**Background**

Universities, schools and research groups want to teach and study walking, grasping and speech on a robot that two people can handle in an ordinary room. Adult-sized machines are too heavy for that, and desktop ones can't reach a table. We need a small two-legged humanoid robot with a head, two arms and five-finger hands.

**Goals**

- Stand between 1.15 and 1.5 m tall.
- Walk at 3 km/h on flat floors.
- Carry 3 kg in each hand, and hold it at arm's length.
- Crouch with the knees bent by at least 100°, and bend the elbows by at least 120°.
- Run for 2.5 hours on its own battery, standing and walking in turn.
- See its surroundings, hear and speak.

**Constraints**

- Volume: 150 robots a year.
- Mass: at most 40 kg with battery.
- Width: at most 600 mm with the arms hanging, to pass between benches.
- Environment: dry rooms at 10 to 30 °C, with people close by.
- No supply above 60 V DC, the limit up to which bare parts may be touched in dry rooms.
- A radio stop must take power off all joints within 3 s, and leave time to crouch first.
- No cable may run outside the body where it can catch.
- A faulty joint must be exchangeable on a bench without soldering.
- The maker is a robotics firm with its own machining, sheet-metal, polymer-printing and assembly rooms. It can call on outside foundries, forges, moulders, gear cutters, coaters and board assemblers, and on the usual trade in motors, bearings and electronics.

---

## What the joints must hold

I plan for 36 kg and 1320 mm. With 3 kg in each hand the feet carry 42 × 9.81 = 412 N. Link masses below are estimates: 8.4 kg for a leg, 3.3 kg for an arm with its hand. The load sits 479 mm from the shoulder and 292 mm from the elbow.

| Joint and pose | Working | Needed, N·m | Drive gives, lasting / peak |
|---|---|---|---|
| Hip roll, on one leg | 9.81 × (8.4 × 0.274 + 25.2 × 0.137) | 56 | 43 / 121 |
| Knee, crouching on both legs, shins at 45° | 175 N × 0.16 m | 28 | 43 / 121 |
| Ankle pitch, on the toes of one foot | 412 N × 0.13 m | 54 | 23 / 63 |
| Waist pitch, both arms straight out | 28 for the loads + 13 for the arms | 41 | 23 / 63 |
| Shoulder, arm straight out | 14.1 + 6.5 | 21 | 23 / 63 |
| Elbow, forearm level | 8.6 + 1.9 | 10.5 | 11 / 32 |
| Wrist | 2.9 + 0.2 | 3.1 | 4 / 10 |

Walking at 3 km/h takes about two 0.4 m steps a second. The hip then sweeps about 40° in half a second, or 80°/s on average. The hip drives reach 436°/s.

## Choices that shape the robot

| Question | Chosen | Alternative, sized | Why it loses |
|---|---|---|---|
| Drive sizes for 25 axes | three: 9 large, 8 medium, 8 small | large everywhere | bought drive parts alone add 8 × 439 g + 8 × 604 g = 8.3 kg, so 44 kg |
| Reduction at hip and knee | two planetary rows, 6 × 5.5 = 33:1 | one row, 6:1 | the motor would need about 7.5 N·m lasting, not 1.4 |
| Ankle pitch | drive in the calf, with crank and rod | drive on the ankle's axis | beside the roll drive it would reach 29 + 54 = 83 mm to the side, where the sole ends at 52 mm |
| Cables | through hollow drives | loops outside | hip roll sweeps 181°, and a loop long enough for that catches |

## One drive, three sizes

The drives measure 94 × 63, 68 × 54 and 58 × 49 mm, and are 6 mm longer where they have a rear flange. Each holds a frameless motor, a gear set, one crossed-roller output bearing, two encoders and its own driver board.

The large motor gives 1.4 × 33 × 0.94 = 43 N·m. The other two sizes use a Wolfrom set, whose stepped planets run in two rings. It reaches 55:1 in 13 and 11 mm of width, at 82 % efficiency.

Twelve screws hold each ring gear by friction. On the large one that is 12 × 3 kN × 0.12 × 38.25 mm = 165 N·m, above the 121 N·m peak. The output screws clamp the bearing's inner ring between flange and carrier. A 0.15 mm gap between those two makes sure that the ring takes the clamp force.

## Hips that fit in 274 mm

Two hip pitch drives lie end to end in the pelvis, with their output faces 136 mm apart. Each turns a bracket that holds the roll drive centred on the pitch axis. From pitch flange to roll axis is 69 mm: a 10 mm foot, a 12 mm gap and a 47 mm housing radius. The shoulders repeat this one drive size smaller.

## Ankle and waist

A roll drive sits in a cradle on two steel trunnions. A parallelogram of crank and rod pitches it. With the toes 30° down, the ankle's 52 mm lever works at only 38 mm, so 63 N·m puts 1.6 kN into the rod. Its 8 × 7.8 mm section buckles at about 7.6 kN over 170 mm.

The foot hangs between the roll drive's flange behind and a pivot in front. Without that pivot the small bearing would take 412 N × 0.168 m = 69 N·m of tilt. A shank backs the 5 mm foot plate up to the ball. Ahead of it, a load on the toe's edge gives 24 N·m on a width of 74 mm, or about 80 MPa.

## What is made, and how

| Pieces | Material | Process | What it asks of the shape |
|---|---|---|---|
| Drive housings, lids, end shields, rotor hubs | aluminium 6061-T6 | turned, drilled | round steps, few cross features |
| Drive output and rear flanges | aluminium 7075-T6 | turned, drilled | the same |
| Limb, pelvis and waist frames, cranks, rods | aluminium 7075-T6 | milled | two set-ups, rounded inside corners |
| Deck, neck and shoulder plates, handle | aluminium 6061-T6 | milled | threads in the edges |
| Bulkheads, head plate, pelvis tie; foot plate | 6061-T6; 7075-T6 | laser cut, drilled | flat, even thickness |
| Pivots | 42CrMo4 | turned, hardened, ground | plain pin with a cap |
| Limb, pelvis and hand covers | PA12 | nylon powder printing | 2.4 mm limb and pelvis walls, lands where cuts run out |
| Hip, shoulder and knee barrels | ASA | filament printing | straight walls, printed on end |
| Chest, back and belt covers | PC-ABS | injection moulded | flanks lean 3.5° from the seam |
| Visor, sensor window | tinted PC | injection moulded | polished faces; the visor leaves its mould 30° upward |
| Shoe upper; midsole | TPU; rubber | injection moulded; pressed | one shape for both feet |

At 150 robots a year most limb covers are needed only 150 times each, because left and right differ. Printing them avoids some thirty moulds. The torso shells are large and thin and would fill a powder bed badly, so they are moulded. Visor and window need optical faces, which printing doesn't give.

Motors, gear sets, bearings, encoder magnets, finger and wrist actuators, battery, computers, cameras, microphones, loudspeaker and fans are bought. A finger takes a quarter of 3 kg, 7.4 N. At the end of its 36 mm phalanx that is 0.27 N·m, against 0.4 lasting. Its worm holds without current.

## Power, leads and air

The pack holds 608 Wh at 46.8 V. Five fused trunks leave the power board, each with two power cores and a CAN FD pair. In the legs the cores are 2.1 mm across. They pass bores of 7.4 mm, and one of 5.4 mm in the calf. Every drive has its own length of trunk with keyed plugs, so it comes out unsoldered. At waist, ankle and wrist the leads cross in short loops.

Two 11 m³/h fans draw air in at the mesh waist and blow it out at the back. In free flow the computers' 45 W warm 22 m³/h by about 6 K.

## Order of assembly and service

1. Build each drive aside. Its rotor group is pressed together first and then guided into the stator.
2. Join the pelvis, the waist cross and the torso's fork legs.
3. Add deck, front bulkhead with computers, shoulder plates, head and rear bulkhead.
4. Plug the sensor leads, then close the torso.
5. Build legs and arms aside, hang each on its roll drive and close the covers there.
6. Slide in the pack from behind and screw on its door.

Limb covers are screwed half shells that carry no joint load, so they come off while the robot stays whole.

## Check against the brief

| Target | Verdict |
|---|---|
| 1.15 to 1.5 m tall | met, 1.32 m |
| At most 40 kg | met on the mass budget, 36 kg; to be weighed |
| At most 600 mm wide | met: 450 mm over the shoulders, about 540 mm over the wrists, which hang clear of the hips |
| 3 km/h | joint speed suffices; gait to be tested |
| 3 kg in each hand | not shown in the arms: on estimated masses the shoulder needs 20.6 of 22.6 N·m and the elbow 10.5 of 11.3, so the arms must be weighed and, if too heavy, lightened or given larger drives; missed as a lasting pose with both arms out in front, where the waist needs 41 N·m and has 23 |
| Knee 100°, elbow 120° | met, 120° and 135° |
| 2.5 hours | 608 / 200 = 3.0 hours at an estimated 200 W; to be tested |
| See, hear, speak | met: two cameras, microphones, loudspeaker |
| 60 V DC | 54.6 V full; a brake resistor cuts in at 57.5 V; to be tested under hard braking |
| Stop within 3 s | 2 s to crouch, then the switches open within 2 ms; to be tested |
| Rooms at 10 to 30 °C | drive heating to be tested |
| People close by | not shown: pinch gaps at hips, knees and elbows, contact forces and surface temperatures must be worked out before release |
| No catching cables | met at waist and wrist, where the loops lie inside the mesh and the wrist fork; open at the ankles, where the loop crosses the bare gap between shin covers and shoe: a soft sleeve must close that, and isn't in the model yet |
| Exchange without soldering | met |

Two weak spots stand out. Standing on one leg, standing on the toes or holding both loads out in front exceeds the lasting torque of hip roll, ankle pitch or waist pitch, so those are short poses. The brief wants the loads held, though, so before release waist pitch must get a large drive, whose 43 N·m carry the 41 only if the arms weigh no more than estimated; they are to be weighed. That takes a longer crank and cradle lever, a deeper waist and a higher deck and pack, and adds 439 g of bought parts and a heavier housing. The model still has the medium drive there.

The body and limb drives have no holding brakes: after a stop their shorted motors only slow a fall, which is why the robot crouches first. On its feet alone it could still topple then, so the main computer ends the crouch with knees and forearms on the floor, as the fingers are too weak to land on. With the thighs upright that bends the hips by about 110° and the knees by about 100°, and they reach 154° and 120°. Whether the 2 s and the covers of knees and forearms are enough for that is to be tested.

design.py (build123d, millimetres) builds the pieces and their assembly, and ends with product, the parts list, where each made piece names the folder of its shop programs. Its other words: bodies: what moves as one, the first standing still; joins: how the copies of a body hold; joints: a tree, each at 0 in the pose drawn; loops: pins that close a linkage; couples: gears, screws, belts and cables; cables: drawn only; order: each copy with the way it comes from, and how far; show: about six seconds of the product at work; yearly: how many are made in a year; spec: the ratings, loads, sizes and flows of such a product; drives: what moves each axis; tools: tool points with their payload; balances: it walks, flies, swims or balances. Part 1 of 5:

FILE: design.py
"""Child-sized humanoid robot, 1320 mm and 36 kg: 25 geared drives in a milled frame under printed and moulded covers, and two five-finger hands.

The robot faces -y and its left is +x. Each link is drawn upright about its own joint, for the left side.
"""

import math
from collections import defaultdict
from functools import cache
from typing import NamedTuple

from build123d import *


# ---- Skeleton
HEIGHT = 1320
HIP_X, HIP_TO_SEAM, SEAM_TO_KNEE, SHIN, ANKLE_Z = 137, 127, 189, 278, 78
YAW_Z, WAIST_Z = 113, 50  # waist yaw flange above the hips, waist cross above that flange
SHOULDER_X, SHOULDER_Z, SHOULDER_TILT = 180, 231, 10
ARM_SEAM, SEAM_TO_ELBOW, ELBOW_AHEAD, FOREARM_SEAM, SEAM_TO_WRIST = 103, 84, 14, 109, 83
RANGES = {"hip pitch": (-154, 154), "hip roll": (-14, 167), "hip yaw": (-158, 158), "knee": (0, 120), "ankle pitch": (-30, 45), "ankle roll": (-15, 15),
          "waist yaw": (-155, 155), "waist roll": (-25, 25), "waist pitch": (-20, 20),
          "shoulder pitch": (-115, 175), "shoulder roll": (-5, 170), "arm yaw": (-145, 145), "elbow": (0, 135), "forearm twist": (-145, 145),
          "wrist": (-40, 40), "finger": (0, 80), "thumb": (-35, 25)}
STANCE = {"hip pitch": 7, "hip roll": 2.5, "hip yaw": 15, "knee": 17}
ARM_POSE = {1: {"shoulder pitch": 0, "shoulder roll": 5.5, "arm yaw": 13, "elbow": 19, "forearm twist": 0, "wrist": 0},
            -1: {"shoulder pitch": 0, "shoulder roll": 5, "arm yaw": 11, "elbow": 22, "forearm twist": 0, "wrist": 0}}

# ---- Fits and screws
SLIP, BOND, PRESS, KNURL = 0.04, 0.04, 0.02, 0.09  # on the diameter: a pilot's play, a glue line, a reamed press fit, a knurled one
LEAD_IN, CLAMP_GAP = 0.4, 0.15  # the gap keeps a clamp off its seat, so that it bears on a bearing's ring
DOWEL, DOWEL_LONG, DOWEL_PLAY, CLOCKING_PLAY = 3, 8, 0.03, 0.2  # ISO 2338; of two dowels the first locates and the second only clocks
PITCH = {2: 0.4, 2.5: 0.45, 3: 0.5, 4: 0.7, 5: 0.8}
CLEARANCE = {2: 2.4, 2.5: 2.9, 3: 3.4, 4: 4.5, 5: 5.5}
CAP_HEAD = {2: (3.8, 1.5), 2.5: (4.5, 2), 3: (5.5, 2.5), 4: (7, 3), 5: (8.5, 4)}  # ISO 4762: head, key
COUNTERBORE = {2.5: 5.2, 3: 6.2, 4: 7.8, 5: 9.4}
PATCH = "nylon patch"  # DIN 267-28: locks the screws that clamp plastics, which a liquid would crack
SUNK_HEAD = 2.24  # ISO 10642: head over thread
TAPPING_D, TAPPING_PILOT, TAPPING_CLEAR, TAPPING_LENGTH, TAPPING_GRIP = 2.9, 2.3, 3.3, 13, 4
WALL, RIB, SEAM, BOSS, WELL, SCOOP, GLUE = 2.4, 3, 0.5, 9.4, 7, 15, 0.1  # covers
LAND = 1  # left where a cut runs out through a cover's wall at a flat angle
LEAN, SLOT_DRAFT, DRAFT = 3.5, 2, 0.7  # mouldings, in degrees: a shell's sides at its seam, where cavity and core shut on each other, a slot, a boss
FAR = 400


class Gears(NamedTuple):
    """One row of a reducer, in teeth. A row without a sun is the second step of the first row's planets, and its ring is the output."""
    module: float
    sun: int
    planet: int
    ring: int
    count: int


class Drive(NamedTuple):
    """One size of joint module. Its output face lies on z = 0 and its housing reaches down from there."""
    name: str
    d: float  # housing
    nose: float  # pilot round the output bearing
    plate: float  # thickness of the frame plate that the nose sits in
    mount: tuple  # thread, circle, screw length
    output: tuple  # thread, circle, dowel
    pilot: float
    bearing: tuple  # crossed rollers: bore, outside, width
    gear: tuple  # ring gear: bore at the bearing, outside, width, width of the first row, screw circle, thread
    rows: tuple  # at the motor, at the output
    efficiency: float
    stator: tuple  # outside, bore, stack, end winding, bare rim
    rotor_bore: float
    ball_bearing: tuple  # name, bore, outside, inner ring's outside
    tube: tuple  # outside, wall
    lid_screw: float
    leads: float  # the three phase leads in their sleeve
    board: tuple  # outside, bore, screw circle
    nonius: tuple  # the rotor's encoder disc: outside, the circle between its two tracks, pole width
    torque: tuple  # motor: lasting and peak N m, rpm
    grams: tuple  # stator, rotor, ring gear, carriers, sun shaft, output bearing

    bearing_top = property(lambda s: -3)
    bearing_end = property(lambda s: s.bearing_top - s.bearing[2])
    shoulder = property(lambda s: -1 - s.plate)
    gear_end = property(lambda s: s.bearing_end - s.gear[2])
    stage = property(lambda s: s.gear_end + s.gear[3])
    gear_seat = property(lambda s: s.gear_end + s.gear[5] + GEAR_FLANGE)
    stack_top = property(lambda s: s.gear_end - 1 - s.stator[3])
    rear = property(lambda s: s.stack_top - s.stator[2] - s.stator[3] - WINDING_GAP - SPIGOT)
    board_z = property(lambda s: s.rear - SHIELD)
    board_back = property(lambda s: s.board_z - THERMAL_PAD)
    board_face = property(lambda s: s.board_back - BOARD)
    recess = property(lambda s: s.nonius[0] + 1)
    shaft_end = property(lambda s: s.board_z + 0.2)
    seal_land = property(lambda s: max(s.ball_bearing[1] + 2, math.ceil(s.rows[0].module * (s.rows[0].sun + 2)) + 1))  # the sun's teeth pass the lip
    gear_spigot = property(lambda s: s.gear[1] - 0.6)
    length = property(lambda s: LID_DEPTH - s.board_z)
    flanged = property(lambda s: s.length + REAR_FLANGE)
    waist = property(lambda s: s.stator[0] + 3.5)
    band = property(lambda s: s.shoulder - s.mount[2] + s.plate - 6)
    rim = property(lambda s: s.rear + 8)
    hub_end = property(lambda s: s.stack_top - 0.5)
    hub_seat = property(lambda s: s.ball_bearing[1] + 0.6)  # knurled, and larger than the bearings' seat that the hub passes
    balls = property(lambda s: s.rear + 1.5)
    lid_circle = property(lambda s: (s.d + s.stator[0]) / 2)
    cup = property(lambda s: s.lid_circle - CAP_HEAD[s.lid_screw][0] - 0.4)
    winding_room = property(lambda s: s.stator[0] - 2 * s.stator[4] + 2)
    sun_bore = property(lambda s: s.tube[0] + 0.6)
    tube_end = property(lambda s: s.board_face - 1.5)
    stepped = property(lambda s: not s.rows[1].sun)
    output_part = property(lambda s: "output gear" if s.stepped else "planet carriers")

    @property
    def ratio(self):
        first, second = self.rows
        to_planets = 1 + first.ring / first.sun
        return round(to_planets / (1 - first.ring * second.planet / (first.planet * second.ring)) if self.stepped else to_planets * (1 + second.ring / second.sun), 2)


SHIELD, SPIGOT, LID_DEPTH, LID_WALL, LID_RIM, LID_SCREWS, REAR_FLANGE, FLANGE, PILOT_HIGH = 2, 0.8, 7, 1.2, 2, 12, 6, 5, 2
AIR_GAP, WINDING_GAP, BALL_WIDTH, BOARD, LINER, GEAR_SCREWS, GEAR_FLANGE, LEAD_WAY = 0.6, 1.2, 5, 1.6, 0.3, 12, 2, 5.5
THERMAL_PAD, SHIM, GREASE_SHIELD, TUBE_STOP, TUBE_BUSH = 0.3, 0.3, 0.4, 1, (0.5, 5)  # the bush's wall and length
READ_HEAD, READ_GAP, NONIUS_THICK = 0.9, 0.4, 1.2  # the rotor's read head: its height, and its gap to the disc
# Large: two planetary stages, 6 x 5.5 = 33 to 1, 43 N m lasting and 121 peak. Medium and small: a Wolfrom set with five stepped planets, 55 to 1, 23 and 63 or 11 and 32 N m.
LARGE = Drive("Large", 94, 72, 7, (4, 83, 14), (5, 40, 4), 16, (50, 66, 8), (62.5, 70, 16, 4, 76.5, 3), (Gears(0.5, 26, 52, 130, 3), Gears(0.6, 24, 42, 108, 3)), 0.94,
              (85, 63, 13, 5.5, 2.2), 51, ("6802", 15, 24, 17.9), (9, 0.5), 2.5, 4.6, (80, 21, 60), (44.5, 36.7, 2), (1.4, 3.9, 2400), (332, 120, 90, 190, 28, 80))
MEDIUM = Drive("Medium", 68, 51, 6, (3, 60, 12), (4, 27, 3), 12, (35, 47, 7), (43.6, 47, 13, 5, 52.5, 2.5), (Gears(0.5, 28, 22, 72, 5), Gears(0.5, 0, 20, 70, 5)), 0.82,
               (60, 43, 10, 4.5, 1.8), 33, ("6800", 10, 19, 12.9), (7, 0.5), 2, 3.4, (46, 15, 39), (33.5, 27, 1.5), (0.5, 1.4, 4000), (138, 54, 54, 108, 11, 36))
SMALL = Drive("Small", 58, 41, 5, (3, 50, 10), (3, 20, 2.5), 12, (25, 37, 7), (33.6, 37, 11, 4, 42.5, 2.5), (Gears(0.4, 28, 22, 72, 5), Gears(0.4, 0, 20, 70, 5)), 0.82,
              (50, 35, 8, 4, 1.6), 26, ("6800", 10, 19, 12.9), (7, 0.5), 2, 3.4, (46, 15, 39), (33.5, 27, 1.5), (0.25, 0.7, 5000), (83, 33, 33, 52, 8, 27))

X, Y, Z = Vector(1, 0, 0), Vector(0, 1, 0), Vector(0, 0, 1)
SIDE = Plane.YZ  # sketches in (y, z), raised along +x
FRONT = Plane.XZ  # sketches in (x, z), raised along -y
TOP = Plane.XY
CUT = Mode.SUBTRACT


# ---- Sketches and features
def facing(origin, z_dir, x_dir):
    return Plane(origin, x_dir=x_dir, z_dir=z_dir)


def polar(r, degrees, x=0, y=0):
    return x + r * math.cos(math.radians(degrees)), y + r * math.sin(math.radians(degrees))


def circle_of(count, d, start=0):
    return [polar(d / 2, start + k * 360 / count) for k in range(count)]


def outline(*corners):
    """A polygon of corners (x, y) or (x, y, fillet radius)."""
    spots, runs = [Vector(c[0], c[1]) for c in corners], []
    for k, corner in enumerate(corners):
        p = spots[k]
        a, b = (spots[k - 1] - p).normalized(), (spots[(k + 1) % len(spots)] - p).normalized()
        r, half = (*corner, 0)[2], math.acos(a.dot(b)) / 2
        runs.append([p + a * (r / math.tan(half)), p + (a + b).normalized() * (r / math.sin(half) - r), p + b * (r / math.tan(half))] if r else [p])
    return joined(runs)


def belt(*circles):
    """The outline that a belt takes round circles (x, y, r), anticlockwise."""
    ways = [math.degrees(math.atan2(b[1] - a[1], b[0] - a[0]) - math.acos((a[2] - b[2]) / math.dist(a[:2], b[:2]))) for a, b in zip(circles, (*circles[1:], circles[0]))]
    sweeps = [(ways[k - 1], (ways[k] - ways[k - 1]) % 360) for k in range(len(circles))]
    return joined([[Vector(polar(r, start + sweep * f, x, y)) for f in ((0, 0.5, 1) if r else (0,))] for (x, y, r), (start, sweep) in zip(circles, sweeps)])


def joined(runs):
    edges = []
    for run, after in zip(runs, (*runs[1:], runs[0])):
        if len(run) == 3:
            edges.append(Edge.make_three_point_arc(*run))
        if (after[0] - run[-1]).length > 1e-6:
            edges.append(Edge.make_line(run[-1], after[0]))
    return Face(Wire(edges))


def blended(r, *sketches):
    """The sketches as one, with its inside corners rounded."""
    whole = sketches[0].fuse(*sketches[1:]).clean().face()
    inner = [v for v in whole.outer_wire().vertices() if sum(whole.is_inside(polar(0.5, a + 0.5, v.X, v.Y)) for a in range(0, 360, 3)) > 62]
    return whole.fillet_2d(r, inner)


def both(*corners):
    """A symmetric outline from its +x half."""
    return outline(*corners, *((-c[0], *c[1:]) for c in corners[::-1] if c[0]))


def rect(x0, x1, y0, y1, r=0):
    return outline((x0, y0, r), (x1, y0, r), (x1, y1, r), (x0, y1, r))


def disc(r, x=0, y=0):
    return Face(Wire(Edge.make_circle(r, Plane((x, y, 0)))))


def prism(plane, sketch, z0=-FAR, z1=FAR):
    return Solid.extrude(plane.offset(z0) * sketch, plane.z_dir * (z1 - z0))


def slab(plane, sketch, z0=-FAR, z1=FAR, mode=Mode.ADD):
    extrude(plane.offset(z0) * sketch, amount=z1 - z0, dir=plane.z_dir, mode=mode)


def turn(*profile, plane=TOP, mode=Mode.ADD):
    """Revolves corners (diameter, z) or (diameter, z, chamfer) about the plane's z."""
    spots, points = [Vector(c[0] / 2, c[1]) for c in profile], []
    for k, c in enumerate(profile):
        points += [spots[k] + (spots[j % len(spots)] - spots[k]).normalized() * c[2] for j in (k - 1, k + 1)] if len(c) > 2 else [spots[k]]
    revolve(plane.location * (Plane.XZ * joined([[p] for p in points])), Axis(plane.origin, plane.z_dir), mode=mode)


def sleeve(bore, d, z0, z1, plane=TOP, mode=Mode.ADD):
    turn((bore, z0), (d, z0), (d, z1), (bore, z1), plane=plane, mode=mode)


def holes(plane, points, d, z0=-FAR, z1=FAR, mode=CUT):
    with Locations(*(plane.location * Pos(x, y, min(z0, z1)) for x, y in points)):
        Cylinder(d / 2, abs(z1 - z0), align=(Align.CENTER, Align.CENTER, Align.MIN), mode=mode)


def bore(plane, d, deep, at=(0, 0)):
    """A fit that runs deep along the plane's z, either way, with a lead-in at the plane."""
    turn((0, 0), (d + 2 * LEAD_IN, 0), (d, math.copysign(LEAD_IN, deep)), (d, deep), (0, deep), plane=plane.shift_origin(plane.from_local_coords((*at, 0))), mode=CUT)


def mirrored(left):
    with BuildPart() as right:
        add(left)
        mirror(about=SIDE, mode=Mode.REPLACE)
    return right.part


class Screws(NamedTuple):
    """Screws that draw two pieces together. The plane lies between the two, with the heads on its +z side."""
    plane: Plane
    points: list
    m: float
    grip: float
    length: float
    sunk: bool = False
    lock: str = "thread lock"

    @property
    def piece(self):
        return "Cover screw" if self.m == TAPPING_D else f"{'Sunk' if self.sunk else 'Cap'} screw M{self.m}x{self.length}, {self.lock}"

    def moved(self, place):
        return self._replace(plane=Plane(place * self.plane.location))

    def clear(self, thick=None):
        """Clearance holes; in a piece thicker than the grip they are counterbored."""
        holes(self.plane, self.points, CLEARANCE.get(self.m, TAPPING_CLEAR), 0, thick or self.grip)
        if thick and not self.sunk:
            holes(self.plane, self.points, COUNTERBORE.get(self.m, WELL), self.grip, thick)
        if self.sunk:
            head = SUNK_HEAD * self.m
            with Locations(*(self.plane.location * Pos(x, y, self.grip) for x, y in self.points)):
                Cone(self.m / 2, head / 2, (head - self.m) / 2, align=(Align.CENTER, Align.CENTER, Align.MAX), mode=CUT)

    def tap(self, through=None):
        """Tapped holes: two pitches past the screw's tip, and drilled two deeper."""
        if self.m == TAPPING_D:
            return holes(self.plane, self.points, TAPPING_PILOT, self.grip - self.length - 1, 0)
        depth = self.length - self.grip + 2 * PITCH[self.m]
        holes(self.plane, self.points, self.m, -(through or depth), 0)
        if not through:
            holes(self.plane, self.points, self.m - PITCH[self.m], -depth - 2 * PITCH[self.m], 0)

    def threads(self, depth):
        return [{"male": False, "d": self.m, "pitch": PITCH[self.m], "from": list(self.plane.from_local_coords((x, y, 0))), "to": list(self.plane.from_local_coords((x, y, -depth)))} for x, y in self.points]


class Dowels(NamedTuple):
    """Pins between two pieces, pressed half their length into the one on the plane's -z side."""
    plane: Plane
    points: list
    d: float = DOWEL

    piece = property(lambda s: f"Dowel {s.d}x{DOWEL_LONG}")

    def seat(self):
        holes(self.plane, self.points, self.d - PRESS, -DOWEL_LONG / 2 - 0.8, 0)

    def clear(self, thick):
        for k, point in enumerate(self.points):
            holes(self.plane, [point], self.d + (CLOCKING_PLAY if k else DOWEL_PLAY), 0, thick)


def quarter(seat):
    """The seat turned through a right angle, so that its dowel lies on the plane of symmetry of a piece that serves both sides."""
    return facing(seat.origin, seat.z_dir, seat.y_dir)


def stock_length(most):
    return max(n for n in (4, 5, 6, 8, 10, 12, 14, 16, 20, 25, 30) if n <= most)


def mount_screws(d, seat=TOP):
    """From a frame plate into the shoulder of a drive's housing."""
    return Screws(seat.offset(d.shoulder), circle_of(6, d.mount[1], 30), d.mount[0], d.plate, d.mount[2], sunk=True)


def mount_dowel(d, seat=TOP):
    return Dowels(seat.offset(d.shoulder), [(-d.mount[1] / 2, 0)], d.output[2])


def output_holes(d):
    return circle_of(6, d.output[1], 30)


def flange_dowel(d, plane):
    """Sets a link one way only on a flange, and takes the torque that friction doesn't."""
    return Dowels(plane, [(-d.output[1] / 2, 0)], d.output[2])


def output_screws(d, seat, grip):
    """From a link, through the output flange, into the carrier."""
    return Screws(seat, output_holes(d), d.output[0], grip, stock_length(grip + FLANGE + 7.5))


def rear_screws(d, seat, grip):
    """From a link into a drive's rear flange."""
    return Screws(facing(seat.origin - seat.z_dir * d.flanged, -seat.z_dir, seat.x_dir), output_holes(d), d.output[0], grip, stock_length(grip + 7.5))


def drive_seat(d, seat):
    """Bore for a drive's nose, its six countersunk holes and the one for its dowel."""
    bore(seat.offset(d.shoulder), d.nose, d.plate)
    mount_screws(d, seat).clear()
    mount_dowel(d, seat).clear(d.plate)


def flange_seat(d, screws, thick=None):
    """Pilot bore, which passes the cable and its plug too, six screw holes and the one for the dowel."""
    bore(screws.plane, d.pilot, thick or screws.grip)
    screws.clear(thick)
    flange_dowel(d, screws.plane).clear(thick or screws.grip)


# ---- Drive modules: frameless motor, planetary reducer, crossed-roller bearing, two encoders and a driver board
def lid_screws(d, flanged=True):
    points = circle_of(LID_SCREWS, d.lid_circle, 180 / LID_SCREWS)
    return Screws(facing((0, 0, d.rear), -Z, X), points if flanged else points[1::3], d.lid_screw, SHIELD + LID_RIM, 8)


def lid_dowel(d):
    return Dowels(lid_screws(d).plane, [(-d.lid_circle / 2, 0)], 2)


def board_screws(d):
    return Screws(facing((0, 0, d.board_z), -Z, X), circle_of(2, d.board[2], 90), 2, THERMAL_PAD + BOARD, 5)


def gear_screws(d):
    """They seat the ring gear's flange on the housing, where friction bears 165, 76 and 61 N m (3 kN on an M3, 2 kN on an M2.5, 0.12)."""
    return Screws(facing((0, 0, d.gear_seat), -Z, X), circle_of(GEAR_SCREWS, d.gear[4], 180 / GEAR_SCREWS), d.gear[5], GEAR_FLANGE, stock_length(GEAR_FLANGE + 2 * d.gear[5]))


def lead_hole(d):
    return -(d.board[0] / 2 - 1.5), 0


def side_way(d):
    """Where the trunk enters an ankle roll drive, in front of whose centre a pivot stands."""
    return d.board[0] / 2 - 4.5, 0


def housing(d):
    stator, outer, proud = d.stator[0] + BOND, d.bearing[1], d.bearing_end + 2 * CLAMP_GAP
    step = [(d.gear[1], proud), (outer, proud, LEAD_IN)] if d.gear[1] > outer else []
    with BuildPart() as part:
        turn((outer - 4, -1), (d.nose - SLIP, -1, LEAD_IN), (d.nose - SLIP, d.shoulder), (d.d, d.shoulder, LEAD_IN), (d.d, d.band), (d.waist, d.band), (d.waist, d.rim), (d.d, d.rim), (d.d, d.rear),
             (stator, d.rear, LEAD_IN), (stator, d.stack_top), (d.winding_room, d.stack_top), (d.winding_room, d.gear_seat), (d.gear[1], d.gear_seat, LEAD_IN), *step, (outer, d.bearing_top), (outer - 4, d.bearing_top))
        for screws in (mount_screws(d), lid_screws(d), gear_screws(d)):
            screws.tap()
        for dowel in (mount_dowel(d), lid_dowel(d)):
            dowel.seat()
    return part.part


def output_flange(d):
    mouth, stop = d.tube[0] - 2 * d.tube[1], PILOT_HIGH - TUBE_STOP
    with BuildPart() as part:
        turn((d.tube[0] + BOND, stop), (mouth, stop), (mouth, PILOT_HIGH), (d.pilot - SLIP, PILOT_HIGH, LEAD_IN), (d.pilot - SLIP, 0), (d.bearing[0] + 4, 0, LEAD_IN), (d.bearing[0] + 4, d.bearing_top),
             (d.bearing[0], d.bearing_top), (d.bearing[0], CLAMP_GAP - FLANGE, LEAD_IN), (d.tube[0] + BOND, CLAMP_GAP - FLANGE, LEAD_IN))
        holes(TOP, output_holes(d), CLEARANCE[d.output[0]])
        flange_dowel(d, TOP.offset(-FLANGE)).clear(FLANGE)
    return part.part


def cable_tube(d):
    with BuildPart() as part:
        sleeve(d.tube[0] - 2 * d.tube[1], d.tube[0], d.tube_end, PILOT_HIGH - TUBE_STOP)
    return part.part


def tube_bush(d):
    """It carries the tube's rear end in the sun shaft, and keeps the grease from the board."""
    with BuildPart() as part:
        turn((d.tube[0] + SLIP, d.shaft_end), (d.tube[0] + 2 * TUBE_BUSH[0] + PRESS, d.shaft_end), (d.tube[0] + 2 * TUBE_BUSH[0] + PRESS, d.shaft_end + TUBE_BUSH[1], 0.1), (d.tube[0] + SLIP, d.shaft_end + TUBE_BUSH[1], 0.2))
    return part.part


def bearing_shim(d):
    """It is peeled until the seated ring gear nips the bearing's outer ring by 0.01 to 0.03."""
    with BuildPart() as part:
        sleeve(d.gear[0], d.gear[1] - 0.2, d.bearing_end - SHIM, d.bearing_end)
    return part.part


def grease_shield(d):
    """A steel cup on the ring gear's rear end, with a rubber lip that runs on the sun shaft."""
    floor, rim, lip = d.gear_end - 0.15, d.gear_spigot + 2 * GREASE_SHIELD, d.gear_end - 1.5
    with BuildPart() as part:
        turn((d.gear_spigot, d.gear_end + 2), (rim, d.gear_end + 2), (rim, floor - GREASE_SHIELD, 0.3), (d.seal_land + 4, floor - GREASE_SHIELD), (d.seal_land + 0.8, lip), (d.seal_land, lip), (d.seal_land, lip + 0.4),
             (d.seal_land + 2.4, floor), (d.gear_spigot - 1.2, floor), (d.gear_spigot - 1.2, d.gear_end), (d.gear_spigot, d.gear_end))
    return part.part


def thermal_pad(d):
    """It insulates the board's back from the end shield, and reaches 0.5 past the copper."""
    with BuildPart() as part:
        sleeve(d.recess - 0.4, d.board[0], 0, THERMAL_PAD)
        holes(TOP, board_screws(d).points, CLEARANCE[2])
        holes(TOP, [(-d.board[0] / 2, 0)], d.leads + 3.4)  # notch for the phase leads
    return part.part


def cable_liner(d):
    inside = d.tube[0] - 2 * d.tube[1]
    with BuildPart() as part:
        sleeve(inside - 2 * LINER, inside - BOND, d.tube_end, PILOT_HIGH)
    return part.part


def rotor_hub(d):
    top, end, bore = d.stack_top + 2, d.stack_top - d.stator[2] - 2, d.hub_seat - KNURL
    with BuildPart() as part:
        turn((bore, top + 1, LEAD_IN), (d.rotor_bore + 3, top + 1), (d.rotor_bore + 3, top), (d.rotor_bore - BOND, top), (d.rotor_bore - BOND, end, LEAD_IN),
             (d.rotor_bore - 3, end), (d.rotor_bore - 3, d.hub_end), (bore, d.hub_end))
    return part.part


def rotor_spacer(d):
    with BuildPart() as part:
        sleeve(d.ball_bearing[1] + 0.1, d.ball_bearing[3] - 0.3, d.balls + 2 * BALL_WIDTH, d.hub_end)
    return part.part


def end_shield(d):
    seat, recess, floor, pilot = d.ball_bearing[2], d.recess, d.balls, d.cup - 2 * LID_WALL - SLIP
    with BuildPart() as part:
        turn((recess, d.board_z), (pilot, d.board_z, 0.3), (pilot, d.board_z + SPIGOT), (d.d, d.board_z + SPIGOT), (d.d, d.rear), (d.stator[0], d.rear), (d.stator[0], d.rear + SPIGOT),
             (recess + 2.2, d.rear + SPIGOT), (recess + 2.2, floor), (seat + 3, floor),
             (seat + 3, floor + 2 * BALL_WIDTH), (seat + BOND, floor + 2 * BALL_WIDTH, LEAD_IN), (seat + BOND, floor), (seat - 2.5, floor), (seat - 2.5, floor - 1), (recess, floor - 1))
        lid_screws(d).clear()
        lid_dowel(d).clear(SHIELD)
        holes(TOP, [lead_hole(d)], LEAD_WAY)  # phase leads
        board_screws(d).tap(through=SHIELD + 1)
    return part.part


def lid(d, flanged):
    end, rim, room, ceiling = -(d.flanged if flanged else d.length), d.board_z + SPIGOT, d.cup - 2 * LID_WALL, 1.5 - d.length
    centre = [(d.pilot - SLIP, end), (d.pilot - SLIP, end - PILOT_HIGH, LEAD_IN), (d.pilot - 2.5, end - PILOT_HIGH), (d.pilot - 2.5, ceiling)] if flanged else [(d.pilot, end, LEAD_IN), (d.pilot, ceiling)]
    with BuildPart() as part:
        turn((room, rim), (d.d, rim), (d.d, d.board_z - LID_RIM, LEAD_IN), (d.cup, d.board_z - LID_RIM), (d.cup, end, 0.8), *centre, (room, ceiling))
        lid_screws(d, flanged).clear()
        lid_dowel(d).clear(SHIELD + LID_RIM)
        if flanged:
            screws = rear_screws(d, TOP, 0)
            screws.tap(through=REAR_FLANGE + 1.5)
            flange_dowel(d, screws.plane).seat()
        if flanged and d is SMALL:
            bore(TOP.offset(end), LEAD_WAY, ceiling - end, side_way(d))
    return part.part


def driver_board(d):
    with BuildPart() as part:
        sleeve(d.board[1], d.board[0], 0, BOARD)
        holes(TOP, board_screws(d).points, 2.2)
        holes(TOP, [(-d.board[0] / 2, 0)], d.leads + 3.4)  # notch for the phase leads
    return part.part


def stator(d):
    outside, bore, stack, winding, rim = d.stator
    top, end = d.stack_top, d.stack_top - stack
    with BuildPart() as part:
        turn((bore, top), (bore + 2.6, top), (bore + 2.6, top + winding, 1.2), (outside - 2 * rim, top + winding, 1.2), (outside - 2 * rim, top), (outside, top),
             (outside, end), (outside - 2 * rim, end), (outside - 2 * rim, end - winding, 1.2), (bore + 2.6, end - winding, 1.2), (bore + 2.6, end), (bore, end))
    return part.part


def rotor(d):
    with BuildPart() as part:
        sleeve(d.rotor_bore, d.stator[1] - 2 * AIR_GAP, d.stack_top - d.stator[2] - 2, d.stack_top + 2)
    return part.part


def ring_gear(d):
    # The teeth of the reducer's parts are drawn as their pitch circles
    pitch, outside, rim, face = d.rows[0].module * d.rows[0].ring, d.gear[1] - SLIP, d.winding_room - 0.6, d.gear_seat
    teeth = d.stage if d.stepped else d.bearing_end - 2
    with BuildPart() as part:
        turn((d.gear[0], d.bearing_end - SHIM), (outside, d.bearing_end - SHIM, 0.2), (outside, face), (rim, face), (rim, face - GEAR_FLANGE), (d.gear_spigot, face - GEAR_FLANGE), (d.gear_spigot, d.gear_end, 0.2),
             (pitch, d.gear_end), (pitch, teeth), (d.gear[0], teeth))
        gear_screws(d).clear()
    return part.part


def planet_row(row, start, z0, z1):
    holes(TOP, circle_of(row.count, row.module * (row.ring - row.planet), start), row.module * row.planet - 0.4, z0, z1, Mode.ADD)


def reducer_output(d):
    # The planets, which spin, and the large set's first carrier, which runs faster, are one piece with the output here
    (first, second), plate, shoulder = d.rows, d.bearing_end - 3, d.bearing[0] + 4
    with BuildPart() as part:
        turn((d.sun_bore, -FLANGE), (d.bearing[0], -FLANGE, LEAD_IN), (d.bearing[0], d.bearing_end), (shoulder, d.bearing_end), (shoulder, plate), (d.sun_bore, plate))
        planet_row(first, 90, d.gear_end, d.stage)
        planet_row(second, 90, d.stage, plate)
        if d.stepped:
            pitch, cup = second.module * second.ring, d.gear[0] - 0.6
            turn((shoulder, d.bearing_end - 0.5), (cup, d.bearing_end - 0.5), (cup, d.stage + 0.3), (pitch, d.stage + 0.3), (pitch, plate), (d.sun_bore, plate), (d.sun_bore, plate + 1), (shoulder, plate + 1))
        else:
            sleeve(d.sun_bore, d.gear[0] - 4, d.stage, d.stage + 1)
            sleeve(d.sun_bore, second.module * second.sun, d.stage, plate)
        holes(TOP, output_holes(d), d.output[0], plate, -FLANGE)
        holes(TOP, flange_dowel(d, TOP).points, d.output[2], -FLANGE, DOWEL_LONG / 2, Mode.ADD)
        chamfer(part.edges().group_by(Axis.Z)[-1], 0.3)
    return part.part


def sun_shaft(d):
    shaft, hub, sun, top = d.ball_bearing[1], d.stack_top + 3, d.rows[0].module * d.rows[0].sun, d.stage - 0.3
    seat, floor = d.tube[0] + 2 * TUBE_BUSH[0], d.shaft_end + TUBE_BUSH[1]
    with BuildPart() as part:
        turn((d.sun_bore, top), (sun, top, 0.3), (sun, d.gear_end - 0.4), (d.seal_land, d.gear_end - 0.4, 0.3), (d.seal_land, hub), (d.hub_seat, hub), (d.hub_seat, d.hub_end + 0.5), (shaft, d.hub_end + 0.2),
             (shaft, d.shaft_end, 0.3), (seat, d.shaft_end, 0.2), (seat, floor), (d.sun_bore, floor))
    return part.part


def roller_ring(d, inner):
    # A ring of the crossed-roller bearing; the row of rollers is drawn as a ridge on the inner one
    track, middle, roller = (d.bearing[0] + d.bearing[1]) / 2 + (-0.3 if inner else 0.2), (d.bearing_top + d.bearing_end) / 2, 1.8
    seat = d.bearing[0 if inner else 1]
    with BuildPart() as part:
        turn((seat, d.bearing_top, 0.3), (track, d.bearing_top), (track, middle + roller), (track + 2 * roller + 0.4 * inner, middle), (track, middle - roller), (track, d.bearing_end), (seat, d.bearing_end, 0.3))
    return part.part


def ball_ring(d, inner):
    _, bore, outside, split = d.ball_bearing
    with BuildPart() as part:
        sleeve(*((bore, split) if inner else (split + 0.06, outside)), 0, BALL_WIDTH)
    return part.part


def rotor_encoder(d):
    """Two tracks of 32 and 31 pole pairs, read from the face. Their field has died away at the output's read head, and their own head reads only differences, which the output's two-pole ring hardly makes."""
    shaft, face = d.ball_bearing[1], d.board_back + READ_HEAD + READ_GAP
    with BuildPart() as part:
        turn((shaft + BOND, d.balls), (shaft + 2.4, d.balls), (shaft + 2.4, face + NONIUS_THICK), (d.nonius[0], face + NONIUS_THICK), (d.nonius[0], face), (shaft + BOND, face))
    return part.part


def output_encoder(d):
    with BuildPart() as part:
        sleeve(d.tube[0] + BOND, d.board[1] - 1, d.tube_end, d.board_face)
    return part.part


# ---- Standard parts
def cap_screw(m, length):
    with BuildPart() as part:
        turn((0, m), (CAP_HEAD[m][0], m, m / 12), (CAP_HEAD[m][0], 0), (m, 0), (m, -length, 0.12 * m), (0, -length))
        slab(TOP, outline(*circle_of(6, CAP_HEAD[m][1] / math.cos(math.pi / 6))), 0.45 * m, m, CUT)
    return part.part


def sunk_screw(m, length):
    with BuildPart() as part:
        turn((0, 0), (SUNK_HEAD * m, 0), (m, (1 - SUNK_HEAD) * m / 2), (m, -length, 0.1 * m), (0, -length))
        slab(TOP, outline(*circle_of(6, (m + 1) / 2 / math.cos(math.pi / 6))), -0.44 * m, 0, CUT)
    return part.part


def make_cover_screw():
    with BuildPart() as part:
        turn((0, 2.4), (5.5, 2.4, 1), (5.5, 0), (TAPPING_D, 0), (TAPPING_D, 2.3 - TAPPING_LENGTH), (0.6, -TAPPING_LENGTH), (0, -TAPPING_LENGTH))
        slab(TOP, rect(-1.5, 1.5, -0.35, 0.35), 1.1, 3, CUT)
        slab(TOP, rect(-0.35, 0.35, -1.5, 1.5), 1.1, 3, CUT)
    return part.part


def pin(d, length):
    with BuildPart() as part:
        turn((0, 0), (d, 0, d / 20), (d, length, d / 20), (0, length))
    return part.part


def make_ankle_rod_pin():
    return pin(ROD_PIN, 2 * ANKLE.lug[1])


def make_waist_rod_pin():
    return pin(ROD_PIN, 2 * WAIST.lug[1])


# The bushes are sold oversize for an H7 bore, and are burnished in it until the pins run free. The joint of their rolled strip isn't drawn
def make_trunnion_bush():
    inside, outside, collar, end = TRUNNION + SLIP, TRUNNION + 2 + PRESS, TRUNNION + 7, BUSH_LONG - BUSH_COLLAR
    with BuildPart() as part:
        turn((inside, -BUSH_COLLAR, 0.2), (collar, -BUSH_COLLAR), (collar, 0), (outside, 0), (outside, end, 0.3), (inside, end))
    return part.part


def plain_bush(pin_d):
    with BuildPart() as part:
        turn((pin_d + SLIP, -PLAIN_BUSH / 2), (pin_d + 2 + PRESS, -PLAIN_BUSH / 2, 0.3), (pin_d + 2 + PRESS, PLAIN_BUSH / 2, 0.3), (pin_d + SLIP, PLAIN_BUSH / 2))
    return part.part


def make_rod_bush():
    return plain_bush(ROD_PIN)


def make_instep_bush():
    return plain_bush(INSTEP_PIN)


def make_crank_shoulder_screw():
    with BuildPart() as part:
        turn((0, SHOULDER_LONG + 4.5), (10, SHOULDER_LONG + 4.5, 0.4), (10, SHOULDER_LONG), (ROD_PIN, SHOULDER_LONG), (ROD_PIN, 0), (3.86, 0), (3.86, -2.4), (5, -2.4), (5, -SHOULDER_THREAD, 0.5), (0, -SHOULDER_THREAD))
        slab(TOP, outline(*circle_of(6, 3 / math.cos(math.pi / 6))), SHOULDER_LONG + 2, SHOULDER_LONG + 5, CUT)
    return part.part


# ---- Frame: where each drive's output face lies, from the centre of its joint
HIP_FACE, SHOULDER_FACE, LEG_X, LEG = 68, 55, 36, 7
HIP_PITCH = facing((HIP_FACE - HIP_X, 0, 0), X, Z)
HIP_ROLL = facing((0, -32, 0), -Y, Z)
HIP_YAW = TOP
KNEE = facing((LEG_X, 0, 0), X, Z)
WAIST_YAW = TOP
SHOULDER_PITCH = facing((-SHOULDER_FACE, 0, 0), X, Z)
SHOULDER_ROLL = facing((0, -27, 0), -Y, Z)
TWIST = facing((0, 0, 0), -Z, Y)
ARM_YAW = TWIST.offset(11)  # below the seam, so that the yoke's foot and the trunk on it pass under the shoulder's tongue
ELBOW = facing((24.5, 0, 0), X, Z)
KNEE_AT, ELBOW_AT, FOREARM_AT, WRIST_AT = (0, 0, -SEAM_TO_KNEE), (0, -ELBOW_AHEAD, -SEAM_TO_ELBOW), (0, ELBOW_AHEAD, -FOREARM_SEAM), (0, 0, -SEAM_TO_WRIST)
SHOULDER_AT = Pos(SHOULDER_X, 0, SHOULDER_Z) * Rot(0, -SHOULDER_TILT, 0)


def seat_at(place, seat):
    return Plane((place if isinstance(place, Location) else Pos(*place)) * seat.location)


PLUG, PLUG_WAY = (22, 10.2, 5.2), (7, 13)  # a mated XT30 pair, which passes the 12 mm pilot bores and slots of this size


def plug_way(x, low):
    wide, long = PLUG_WAY
    with BuildSketch() as slot:
        with Locations((x, low + long / 2)):
            SlotOverall(long, wide, rotation=90)
    return slot.face()


# Ankle and waist: a roll drive in a cradle on two trunnions, pitched through a parallelogram of crank and rod
LEVER_DROP, CRANK_BACK, CRANK_THICK = 9, 10, 7
TRUNNION, BUSH_COLLAR, BUSH_LONG, INSTEP_PIN, ROD_PIN, PLAIN_BUSH, ROD_WIDE, ROD_DEEP = 8, 1, 5.5, 10, 6, 6, 7.8, 8
PIVOT_CAP, PIVOT_CAP_HIGH, PIVOT_CIRCLE, FORK_END = 24, 2, 16.4, 14
SHOULDER_LONG, SHOULDER_SUNK, SHOULDER_THREAD = 20, 12, 9.5  # ISO 7379; the shoulder stands two diameters deep in the crank, so that the thread's neck isn't bent
ROD_ROOM = SHOULDER_LONG - SHOULDER_SUNK
CRANK_BOSS = MEDIUM.flanged - LEG_X - ROD_ROOM / 2


class Cross(NamedTuple):
    drive: Drive
    face: float  # y of the roll drive's output
    leg: float  # inner face of the fork
    rise: float  # the pitch drive's axis above the cross
    lever: float
    lug: tuple
    high: float
    plate: float

    lever_end = property(lambda s: polar(s.lever, 180 + LEVER_DROP))
    roll = property(lambda s: facing((0, s.face, 0), Y, Z))
    pitch = property(lambda s: facing((s.leg - MEDIUM.flanged, 0, 0), -X, Z))
    crank_at = property(lambda s: (0, CRANK_BACK, s.rise))
    rod_x = property(lambda s: s.leg - LEG_X)
    cradle_screws = property(lambda s: rear_screws(s.drive, s.roll, s.plate)._replace(sunk=True))
    front = property(lambda s: s.face - s.drive.flanged - s.plate)
    cheek = property(lambda s: s.leg - BUSH_COLLAR - 0.1)
    leg_screws = property(lambda s: rear_screws(MEDIUM, seat_at(s.crank_at, s.pitch), 3))


ANKLE = Cross(SMALL, 42, LEG_X, 170, 52, (15, 20), 13, 9)
WAIST = Cross(MEDIUM, 38, 42, 88, 47, (19.5, 25), 18, 6)
CRANK_SCREWS = output_screws(MEDIUM, quarter(ANKLE.pitch), 3)


def pivot_screws(face):
    """Hold a pivot's cap on the outer face of a leg."""
    return Screws(face, circle_of(3, PIVOT_CIRCLE), 3, PIVOT_CAP_HIGH, 8, sunk=True)


def pivot_seat(face, d):
    bore(face, d, -LEG)
    pivot_screws(face).tap(through=LEG)


def fork_face(c, s, z=0):
    return facing((s * (c.leg + LEG), 0, z), X * s, Z)


def pivot(d, reach):
    """A steel pin that stands in a leg, and reaches beyond it into a bush."""
    with BuildPart() as part:
        turn((0, PIVOT_CAP_HIGH), (PIVOT_CAP, PIVOT_CAP_HIGH, LEAD_IN), (PIVOT_CAP, 0), (d - PRESS, 0), (d - PRESS, -LEG - reach, LEAD_IN), (0, -LEG - reach))
        pivot_screws(TOP).clear()
    return part.part


def make_fork_pivot():
    return pivot(TRUNNION, BUSH_LONG + 0.5)


def make_instep_pivot():
    return pivot(INSTEP_PIN, INSTEP_GAP + PLAIN_BUSH + LEAD_IN)


def cradle(c):
    back, inner, toe = c.face - c.drive.flanged, c.drive.d / 2 + 0.5, c.lever_end[0] - 7
    (near, far), splay = c.lug, 4.5  # the lugs' roots stand clear of the screws' heads
    lug = (near + splay, c.front, 4.2), (near, toe + 12, 10), (near, toe, 2), (far, toe, 2), (far, toe + 12, 10), (far + splay, c.front, 4.2)
    with BuildPart() as part:
        slab(TOP, both(*lug, (c.cheek, c.front, 6), (c.cheek, 10, 2), (inner, 10), (inner, back, 4.2)), -c.high - 3, c.high)
        slab(TOP, rect(-FAR, FAR, -FAR, c.front - 5), c.lever_end[1] + 7, FAR, CUT)
        flange_seat(c.drive, c.cradle_screws)
        for s in (1, -1):
            bore(facing((s * c.cheek, 0, 0), X * s, Y), TRUNNION + 2, inner - c.cheek)
        holes(SIDE, [c.lever_end], ROD_PIN - PRESS)
    return part.part


def rod(c):
    long, eye = math.hypot(CRANK_BACK, c.rise), 7
    with BuildPart() as part:
        slab(TOP, both((0, -eye), (eye, -eye, eye - 0.5), (eye, eye - 2, 6), (ROD_DEEP / 2, 2 * eye, 8), (ROD_DEEP / 2, long - 2 * eye, 8), (eye, long - eye + 2, 6), (eye, long + eye, eye - 0.5)).clean(), -ROD_WIDE / 2, ROD_WIDE / 2)
        for y in (0, long):
            bore(TOP.offset(ROD_WIDE / 2), ROD_PIN + 2, -ROD_WIDE, (0, y))
    return part.part


def make_ankle_cradle():
    return cradle(ANKLE)


def make_waist_cradle():
    return cradle(WAIST)


def make_ankle_rod():
    return rod(ANKLE)


def make_waist_rod():
    return rod(WAIST)


def crank_arm(c):
    face = ANKLE.pitch.origin.X
    with BuildPart() as part:
        slab(SIDE, belt((0, 0, 19.5), (-c.lever, 0, 7.5)), face - CRANK_THICK, face)
        slab(SIDE, disc(7.5, -c.lever, 0), face, face + CRANK_BOSS)
        flange_seat(MEDIUM, CRANK_SCREWS, CRANK_THICK)
        seat = Screws(SIDE.offset(face + CRANK_BOSS - SHOULDER_SUNK), [(-c.lever, 0)], 5, 0, SHOULDER_THREAD)
        holes(seat.plane, seat.points, ROD_PIN, 0, SHOULDER_SUNK)
        seat.tap(through=CRANK_THICK + CRANK_BOSS - SHOULDER_SUNK)
    return part.part


def make_ankle_crank():
    return crank_arm(ANKLE)


def make_waist_crank():
    return crank_arm(WAIST)


# Pelvis: two cheeks that hold the hip pitch drives, a top plate for the waist yaw drive and a tie below
PELVIS_CHEEK_X, PELVIS_NECK, PELVIS_LOW, TIE = HIP_FACE - 1 - LARGE.plate / 2, 38, -50, 5
PELVIS_TOP = YAW_Z + LARGE.shoulder
CHEEK_BLOCK = (LARGE.d / 2 + 1, 14)  # the cheek's broad head, which keeps the frame from racking: its inner face and its height
PELVIS_TOP_SCREWS = Screws(TOP.offset(PELVIS_TOP), [(s * (CHEEK_BLOCK[0] + HIP_FACE - 1) / 2, y) for s in (1, -1) for y in (-30, -10, 10, 30)], 5, LARGE.plate, 14, sunk=True)
PELVIS_DOWELS = [Dowels(PELVIS_TOP_SCREWS.plane, [(s * (CHEEK_BLOCK[0] + HIP_FACE - 1) / 2, y) for y in (-20, 20)]) for s in (1, -1)]
TIE_SCREWS = Screws(facing((0, 0, PELVIS_LOW), -Z, X), [(s * PELVIS_CHEEK_X, y) for s in (1, -1) for y in (-7, 7)], 3, TIE, 10, sunk=True)
KEEL_SCREWS = Screws(facing((0, 0, PELVIS_LOW - TIE), -Z, X), [(-22, 0), (22, 0)], 3, 3, 8, lock=PATCH)


def make_pelvis_cheek():
    with BuildPart() as part:
        slab(SIDE, both((48.5, PELVIS_LOW, 37), (48.5, 25, 30), (PELVIS_NECK, 55, 20), (PELVIS_NECK, PELVIS_TOP)), HIP_FACE + LARGE.shoulder, HIP_FACE - 1)
        slab(SIDE, rect(-PELVIS_NECK, PELVIS_NECK, PELVIS_TOP - CHEEK_BLOCK[1], PELVIS_TOP), CHEEK_BLOCK[0], HIP_FACE - 1)
        drive_seat(LARGE, seat_at((HIP_X, 0, 0), HIP_PITCH))
        PELVIS_TOP_SCREWS.tap()
        PELVIS_DOWELS[0].seat()
        TIE_SCREWS.tap()
    return part.part


def make_pelvis_top_plate():
    x, y = HIP_FACE - 4, PELVIS_NECK - 4
    with BuildPart() as part:
        slab(TOP, belt((x, -y, 4), (x, y, 4), (0, 3, 46), (-x, y, 4), (-x, -y, 4), (0, -3, 46)), PELVIS_TOP, PELVIS_TOP + LARGE.plate)
        drive_seat(LARGE, TOP.offset(YAW_Z))
        PELVIS_TOP_SCREWS.clear()
        for dowels in PELVIS_DOWELS:
            dowels.clear(LARGE.plate)
    return part.part


def make_pelvis_tie():
    with BuildPart() as part:
        slab(TOP, rect(-HIP_FACE, HIP_FACE, -12, 12, 3), PELVIS_LOW - TIE, PELVIS_LOW)
        TIE_SCREWS.clear()
        KEEL_SCREWS.tap(through=TIE)
    return part.part


# Hip and shoulder brackets: a foot on the pitch drive's flange, and a ring that holds the roll drive
class Bracket(NamedTuple):
    drive: Drive
    pitch: Plane
    roll: Plane
    foot: float
    half: float

    face = property(lambda s: s.pitch.origin.X)
    front = property(lambda s: -s.roll.origin.Y - 1)
    ring = property(lambda s: s.drive.d / 2 + 1)
    screws = property(lambda s: output_screws(s.drive, quarter(s.pitch), s.foot))

    def shape(self, grow=0):
        return belt((0, 0, self.ring + grow), (self.face + self.foot, self.half, grow), (self.face + self.foot, -self.half, grow))


HIP = Bracket(LARGE, HIP_PITCH, HIP_ROLL, 10, 30)
SHOULDER = Bracket(MEDIUM, SHOULDER_PITCH, SHOULDER_ROLL, 8, 20)


def bracket(b):
    with BuildPart() as part:
        slab(FRONT, b.shape(), b.front - b.drive.plate, b.front)
        slab(FRONT, rect(b.face, b.face + b.foot, -b.half, b.half), 3 - b.half, b.front)
        drive_seat(b.drive, quarter(b.roll))
        flange_seat(b.drive, b.screws)
    return part.part


def make_hip_bracket():
    return bracket(HIP)


def make_shoulder_bracket():
    return bracket(SHOULDER)


# Thigh
YOKE_HALF, YOKE_CHEEK, YOKE_FOOT, YOKE_BACK = 29, 14, 12, 26
YOKE_ROLL_SCREWS = output_screws(LARGE, HIP_ROLL, 5)
YOKE_YAW_SCREWS = output_screws(LARGE, quarter(TOP.offset(-HIP_TO_SEAM)), YOKE_FOOT)._replace(length=25)
THIGH_SCREWS = rear_screws(LARGE, HIP_YAW, 9)
THIGH_RIB, THIGH_RIB_HIGH, THIGH_RIB_END = 7, 18, LARGE.d / 2 + 1 - SEAM_TO_KNEE


def make_thigh_yoke():
    face, foot = -HIP_ROLL.origin.Y, YOKE_FOOT - HIP_TO_SEAM
    with BuildPart() as part:
        slab(FRONT, belt((0, 0, YOKE_HALF), (-YOKE_HALF, -HIP_TO_SEAM, 0), (YOKE_HALF, -HIP_TO_SEAM, 0)), face, face + YOKE_CHEEK)
        slab(FRONT, both((YOKE_HALF, -HIP_TO_SEAM), (YOKE_HALF, -62), (YOKE_HALF - 4, -62), (YOKE_HALF - 4, foot, 9)), face - 9, face)  # ribs
        slab(FRONT, rect(-YOKE_HALF, YOKE_HALF, -HIP_TO_SEAM, foot), -YOKE_BACK, face)
        slab(FRONT, rect(-9, 9, -88, -44, 8.5), face - 9, FAR, CUT)  # the cable passes here
        flange_seat(LARGE, YOKE_ROLL_SCREWS, YOKE_CHEEK)
        flange_seat(LARGE, YOKE_YAW_SCREWS)
    return part.part


def make_thigh_frame():
    top, foot, inner, half = -LARGE.flanged, -LARGE.flanged - THIGH_SCREWS.grip, LEG_X + LARGE.shoulder, 28
    ribs = both((half, top), (half, THIGH_RIB_END, 3), (half - THIGH_RIB, THIGH_RIB_END, 3), (half - THIGH_RIB, foot, 6.5))
    with BuildPart() as part:
        slab(SIDE, belt((0, -SEAM_TO_KNEE, LARGE.d / 2 + 1), (half, foot, 0), (-half, foot, 0)), inner, LEG_X - 1)
        slab(SIDE, rect(-half, half, foot, top), -27, LEG_X - 1)
        slab(SIDE, ribs, inner - THIGH_RIB_HIGH, inner)
        drive_seat(LARGE, seat_at(KNEE_AT, KNEE))
        flange_seat(LARGE, THIGH_SCREWS)
    return part.part


# Shin: a spar from the knee's flange to the ankle, and an inner leg that completes the fork
SPAR, FORK_HALF, BRIDGE, BRIDGE_STEP = 9, 12, (-196, -174), (8, 16)  # the step is what the covers clamp: its end, its half width
SPAR_HEAD, SPAR_HEAD_END, SPAR_RIB = 12, -64, (-32.5, -25, 16, -142)  # thicker at the knee; below that a rib inside: its front, back, height and end
SHIN_KNEE_SCREWS = output_screws(LARGE, KNEE, SPAR_HEAD)._replace(length=25, sunk=True)
BRIDGE_SCREWS = Screws(SIDE.offset(LEG_X), [(y, z) for y in (-6, 6) for z in (BRIDGE[0] + 5.5, BRIDGE[1] - 5.5)], 4, SPAR, 16, sunk=True)


@cache
def make_left_shin_spar():
    crank, (front, back, high, end) = ANKLE.rise - SHIN, SPAR_RIB
    blade = belt((0, 0, 28), (front + 4, SPAR_HEAD_END - 4, 4), (front + 4, end + 4, 4), (-FORK_HALF, BRIDGE[0], 0), (FORK_HALF, BRIDGE[0], 0), (CRANK_BACK, crank, 24))
    shape = blended(30, blade, belt((0, crank, FORK_HALF), (0, -SHIN, FORK_END)))
    with BuildPart() as part:
        slab(SIDE, shape, LEG_X, LEG_X + SPAR_HEAD)
        slab(SIDE, rect(-FAR, FAR, -FAR, SPAR_HEAD_END), LEG_X + SPAR, FAR, CUT)
        slab(SIDE, rect(-FAR, FAR, -FAR, BRIDGE[0] - 8), LEG_X + LEG, FAR, CUT)
        slab(SIDE, rect(front, back, end + 1, SPAR_HEAD_END - 1, 3), LEG_X - high, LEG_X)
        flange_seat(LARGE, SHIN_KNEE_SCREWS)
        flange_seat(MEDIUM, ANKLE.leg_screws.moved(Pos(0, 0, -SHIN)), SPAR)
        BRIDGE_SCREWS.clear()
        pivot_seat(fork_face(ANKLE, 1, -SHIN), TRUNNION)
    return part.part


def make_shin_fork_leg():
    with BuildPart() as part:
        slab(SIDE, belt((0, -SHIN, FORK_END), (BRIDGE_STEP[1], BRIDGE[0], 0), (-BRIDGE_STEP[1], BRIDGE[0], 0)), -LEG_X - LEG, -LEG_X)
        slab(SIDE, rect(-FORK_HALF, FORK_HALF, *BRIDGE), -LEG_X, LEG_X)
        slab(SIDE, rect(-BRIDGE_STEP[1], BRIDGE_STEP[1], *BRIDGE), -LEG_X - LEG, BRIDGE_STEP[0])
        BRIDGE_SCREWS.tap()
        pivot_seat(fork_face(ANKLE, -1, -SHIN), TRUNNION)
    return part.part


# Foot: it hangs between the roll drive's flange behind and a pivot in the cradle in front, and a shank backs its plate up to the ball
TREAD, FOOT_FLOOR, FOOT_PLATE, HEEL_CHEEK = 3, 6, 5, 8
FOOT_Z = FOOT_FLOOR + TREAD - ANKLE_Z
SHANK_WIDE, SHANK_HIGH, SHANK_TOE, INSTEP_GAP, INSTEP_FOOT = 30, 14, -73, 1, 12
SHANK_Z = FOOT_Z + FOOT_PLATE
HEEL_SCREWS = output_screws(SMALL, ANKLE.roll, HEEL_CHEEK)._replace(sunk=True)
INSTEP_FACE = facing((0, ANKLE.front - INSTEP_GAP - LEG, 0), -Y, Z)
INSTEP_SCREWS = Screws(facing((0, 0, SHANK_Z + SHANK_HIGH), -Z, X), [(0, -y) for y in (-16, -2)], 4, SHANK_HIGH, 25, sunk=True)
FOOT_SCREWS = Screws(facing((0, 0, SHANK_Z), -Z, X), [(x, -y) for x in (-8, 8) for y in (-58, 22)], 5, FOOT_PLATE, 14, sunk=True)

def make_heel_post():
    back, top, deck = ANKLE.face + HEEL_CHEEK, SMALL.bearing[0] / 2 + 2.5, SHANK_Z + SHANK_HIGH
    with BuildPart() as part:
        slab(SIDE, outline((SHANK_TOE, SHANK_Z), (back, SHANK_Z, 2), (back, top), (ANKLE.face, top), (ANKLE.face, deck, 9), (SHANK_TOE, deck, 8)), -SHANK_WIDE / 2, SHANK_WIDE / 2)
        flange_seat(SMALL, HEEL_SCREWS)
        INSTEP_SCREWS.clear()
        FOOT_SCREWS.tap(through=SHANK_HIGH)
    return part.part


def make_instep_post():
    front, low, half = INSTEP_FACE.origin.Y, SHANK_Z + SHANK_HIGH, 8.5
    with BuildPart() as part:
        slab(FRONT, blended(20, belt((0, 0, PIVOT_CAP / 2), (-half, -16, 0), (half, -16, 0)), rect(-half, half, low, 0)), -front - LEG, -front)
        slab(FRONT, rect(-half, half, low, low + INSTEP_FOOT), -4, -front)
        pivot_seat(INSTEP_FACE, INSTEP_PIN)
        INSTEP_SCREWS.tap(through=INSTEP_FOOT)
    return part.part


def foot_outline(grow=0):
    return both((33 + grow, -132 - grow, 20), (38 + grow, -60, 60), (32 + grow, 48 + grow, 14))


def make_foot_plate():
    with BuildPart() as part:
        slab(TOP, foot_outline(), FOOT_Z, FOOT_Z + FOOT_PLATE)
        FOOT_SCREWS.clear()
    return part.part


# Waist post, on the yaw drive's flange
POST_YAW_SCREWS = output_screws(LARGE, WAIST_YAW, 8)
POST_ROLL_SCREWS = output_screws(MEDIUM, seat_at((0, 0, WAIST_Z), WAIST.roll), 4)


def make_waist_post():
    half, cheek = 27, 11
    with BuildPart() as part:
        slab(FRONT, belt((0, WAIST_Z, 20), (-half, POST_YAW_SCREWS.grip, 0), (half, POST_YAW_SCREWS.grip, 0)), -WAIST.face - cheek, -WAIST.face)
        slab(FRONT, rect(-half, half, 0, POST_YAW_SCREWS.grip), -WAIST.face - cheek, 24)
        flange_seat(LARGE, POST_YAW_SCREWS)
        flange_seat(MEDIUM, POST_ROLL_SCREWS, cheek)
    return part.part


# Torso cage, from the waist cross: two fork legs, a deck, two bulkheads, two shoulder plates and a neck plate
DECK_Z, DECK, DECK_X, CAGE_Y, BULKHEAD, NECK_Z, NECK_X, SHOULDER_PLATE = 126, 6, 72, 37, 4, 274, 62, 36
DECK_WAYS, CABLE_WAY = [(-62, -20), (62, -20)], 14
PACK, PACK_EARS = (60, -10, 94, DECK_Z + DECK, 268), (176, 240)  # half width, front, back, bottom, top
PACK_PORTS = ((-22, 238, 16), (22, 238, 12))  # power button and charging socket: x, z, diameter
DECK_SCREWS = Screws(TOP.offset(DECK_Z), [(s * (WAIST.leg + LEG / 2), y) for s in (1, -1) for y in (-22, 0, 22)], 4, DECK, 14, sunk=True)
SHOULDER_SEAT = seat_at(SHOULDER_AT, SHOULDER_PITCH)
SHOULDER_EDGE = [SHOULDER_SEAT.from_local_coords((u, 0, -1 - MEDIUM.plate / 2)) for u in (-30, -19, 19, 30)]
CAGE_POINTS = [*((x, DECK_Z + DECK / 2) for x in (-64, -30, 30, 64)), *((x, NECK_Z + DECK / 2) for x in (-52, 0, 52)), *((s * p.X, p.Z) for s in (1, -1) for p in SHOULDER_EDGE)]
CAGE_SCREWS = [Screws(facing((0, -way * CAGE_Y, 0), -Y * way, X * way), CAGE_POINTS, 3, BULKHEAD, 10) for way in (1, -1)]
LEG_DOWELS = [Dowels(DECK_SCREWS.plane, [(s * (WAIST.leg + LEG / 2), y) for y in (-11, 11)]) for s in (1, -1)]
DECK_DOWELS, NECK_DOWELS = (Dowels(CAGE_SCREWS[0].plane, [(-x, z + DECK / 2), (x, z + DECK / 2)]) for x, z in ((18, DECK_Z), (26, NECK_Z)))
SHOULDER_DOWELS = [Dowels(CAGE_SCREWS[0].plane, [(s * p.X, p.Z) for p in (SHOULDER_SEAT.from_local_coords((u, 0, -1 - MEDIUM.plate / 2)) for u in (-12.5, 12.5))]) for s in (1, -1)]
COVER_POINTS = [(s * x, z) for s in (1, -1) for x, z in ((64, 62), (84, 140), (72, 268))]
BREAST_SCREWS = Screws(facing((0, -CAGE_Y - BULKHEAD, 0), Y, -X), COVER_POINTS, 3, BULKHEAD, 8, lock=PATCH)
STAND_OFFS, STUD = {point: 12 if point[1] > 200 else 30 for point in COVER_POINTS}, (2.5, 8, 2)  # they keep the front covers' bosses short; their self-tapping stud, its length and its pilot
BACK_POINTS = [(s * x, z) for s in (1, -1) for x, z in ((64, 76), (90, 156), (86, 262))]
BACK_SCREWS = Screws(facing((0, CAGE_Y + BULKHEAD, 0), Y, -X), BACK_POINTS, 3, 4, 8, lock=PATCH)
PACK_SCREWS = Screws(BACK_SCREWS.plane, [(s * 68, z) for s in (1, -1) for z in PACK_EARS], 4, 4, 8, lock=PATCH)
DOOR_SCREWS = Screws(BACK_SCREWS.plane, [(-68, 152), (68, 152), (-68, 218), (68, 218)], 3, 4, 8, lock=PATCH)
FAN_X, FAN_Z, FAN = 97, 196, 40
FAN_SCREWS = Screws(BACK_SCREWS.plane, [(s * FAN_X + k * 16, FAN_Z + k * 16) for s in (1, -1) for k in (1, -1)], 3, 10, 14, lock=PATCH)
COMPUTER, AI_MODULE, POWER_BOARD = (50, 134, 204, 20), (44, 210, 262, 20), (52, 146, 252, 5)  # half width, bottom, top, depth or stand-off
COMPUTER_SCREWS = [Screws(facing((0, -CAGE_Y - BULKHEAD, 0), Y, -X), [(s * 36, z) for s in (1, -1) for z in (low + 8, high - 8)], 3, BULKHEAD, 8) for _, low, high, _ in (COMPUTER, AI_MODULE)]
POWER_SCREWS = Screws(facing((0, POWER_BOARD[3] - CAGE_Y, 0), Y, -X), [(s * (POWER_BOARD[0] - 4), z) for s in (1, -1) for z in (POWER_BOARD[1] + 4, POWER_BOARD[2] - 4)], 3, BOARD, 10)
CARRIER_SCREWS = Screws(CAGE_SCREWS[0].plane.offset(BULKHEAD), [(s * 56, z) for s in (1, -1) for z in (142, 204)], 3, 4, 8, lock=PATCH)
RESISTOR_SEAT, RESISTOR = facing((-WAIST.leg - LEG, 8, 96), -X, Y), (48, 28, 15)  # the brake resistor is cooled by the plain leg
RESISTOR_SCREWS = Screws(RESISTOR_SEAT, [(-19, -10.5), (19, 10.5)], 3, 2.5, 8)
IMU_SCREWS = Screws(TOP.offset(DECK_Z + DECK), [(-12, -23), (12, -23)], 3, 3, 8)
NECK_SCREWS = Screws(facing((0, 0, NECK_Z + DECK), -Z, X), circle_of(4, 25, 45), 4, DECK, 14, sunk=True)
HANDLE_X, HANDLE_Y, HANDLE_Z = (41, 55), (3, 35, 112, 126), (300, 310)  # its legs; its feet and its bar; its underside and top
HANDLE_SCREWS = NECK_SCREWS._replace(points=[(s * sum(HANDLE_X) / 2, -y) for s in (1, -1) for y in (10, 26)])


def torso_leg(s):
    inner, outer = sorted((s * WAIST.leg, s * (WAIST.leg + LEG)))
    with BuildPart() as part:
        slab(SIDE, belt((0, 0, FORK_END), (34, WAIST.rise, 1), (32, DECK_Z, 0), (-29, DECK_Z, 0), (-28, WAIST.rise, 1)), inner, outer)
        slab(SIDE, outline((0, 18, 5), (16, 62, 6), (-16, 62, 6)), mode=CUT)
        pivot_seat(fork_face(WAIST, s), TRUNNION)
        DECK_SCREWS.tap()
        LEG_DOWELS[s < 0].seat()
        if s > 0:
            flange_seat(MEDIUM, WAIST.leg_screws, LEG)
        else:
            RESISTOR_SCREWS.tap(through=LEG)
    return part.part


def make_torso_drive_leg():
    return torso_leg(1)


def make_torso_plain_leg():
    return torso_leg(-1)


def make_deck():
    with BuildPart() as part:
        slab(TOP, rect(-DECK_X, DECK_X, -CAGE_Y, CAGE_Y), DECK_Z, DECK_Z + DECK)
        slab(TOP, rect(-32, 32, -6, 26, 8), mode=CUT)
        holes(TOP, DECK_WAYS, CABLE_WAY)
        DECK_SCREWS.clear()
        DECK_DOWELS.seat()
        for dowels in LEG_DOWELS:
            dowels.clear(DECK)
        IMU_SCREWS.tap(through=DECK)
        for screws in CAGE_SCREWS:
            screws.tap()
    return part.part


def make_neck_plate():
    with BuildPart() as part:
        slab(TOP, rect(-NECK_X, NECK_X, -CAGE_Y, CAGE_Y), NECK_Z, NECK_Z + DECK)
        holes(TOP, [(0, 0)], CABLE_WAY)
        NECK_SCREWS.clear()
        HANDLE_SCREWS.clear()
        NECK_DOWELS.seat()
        for screws in CAGE_SCREWS:
            screws.tap()
    return part.part
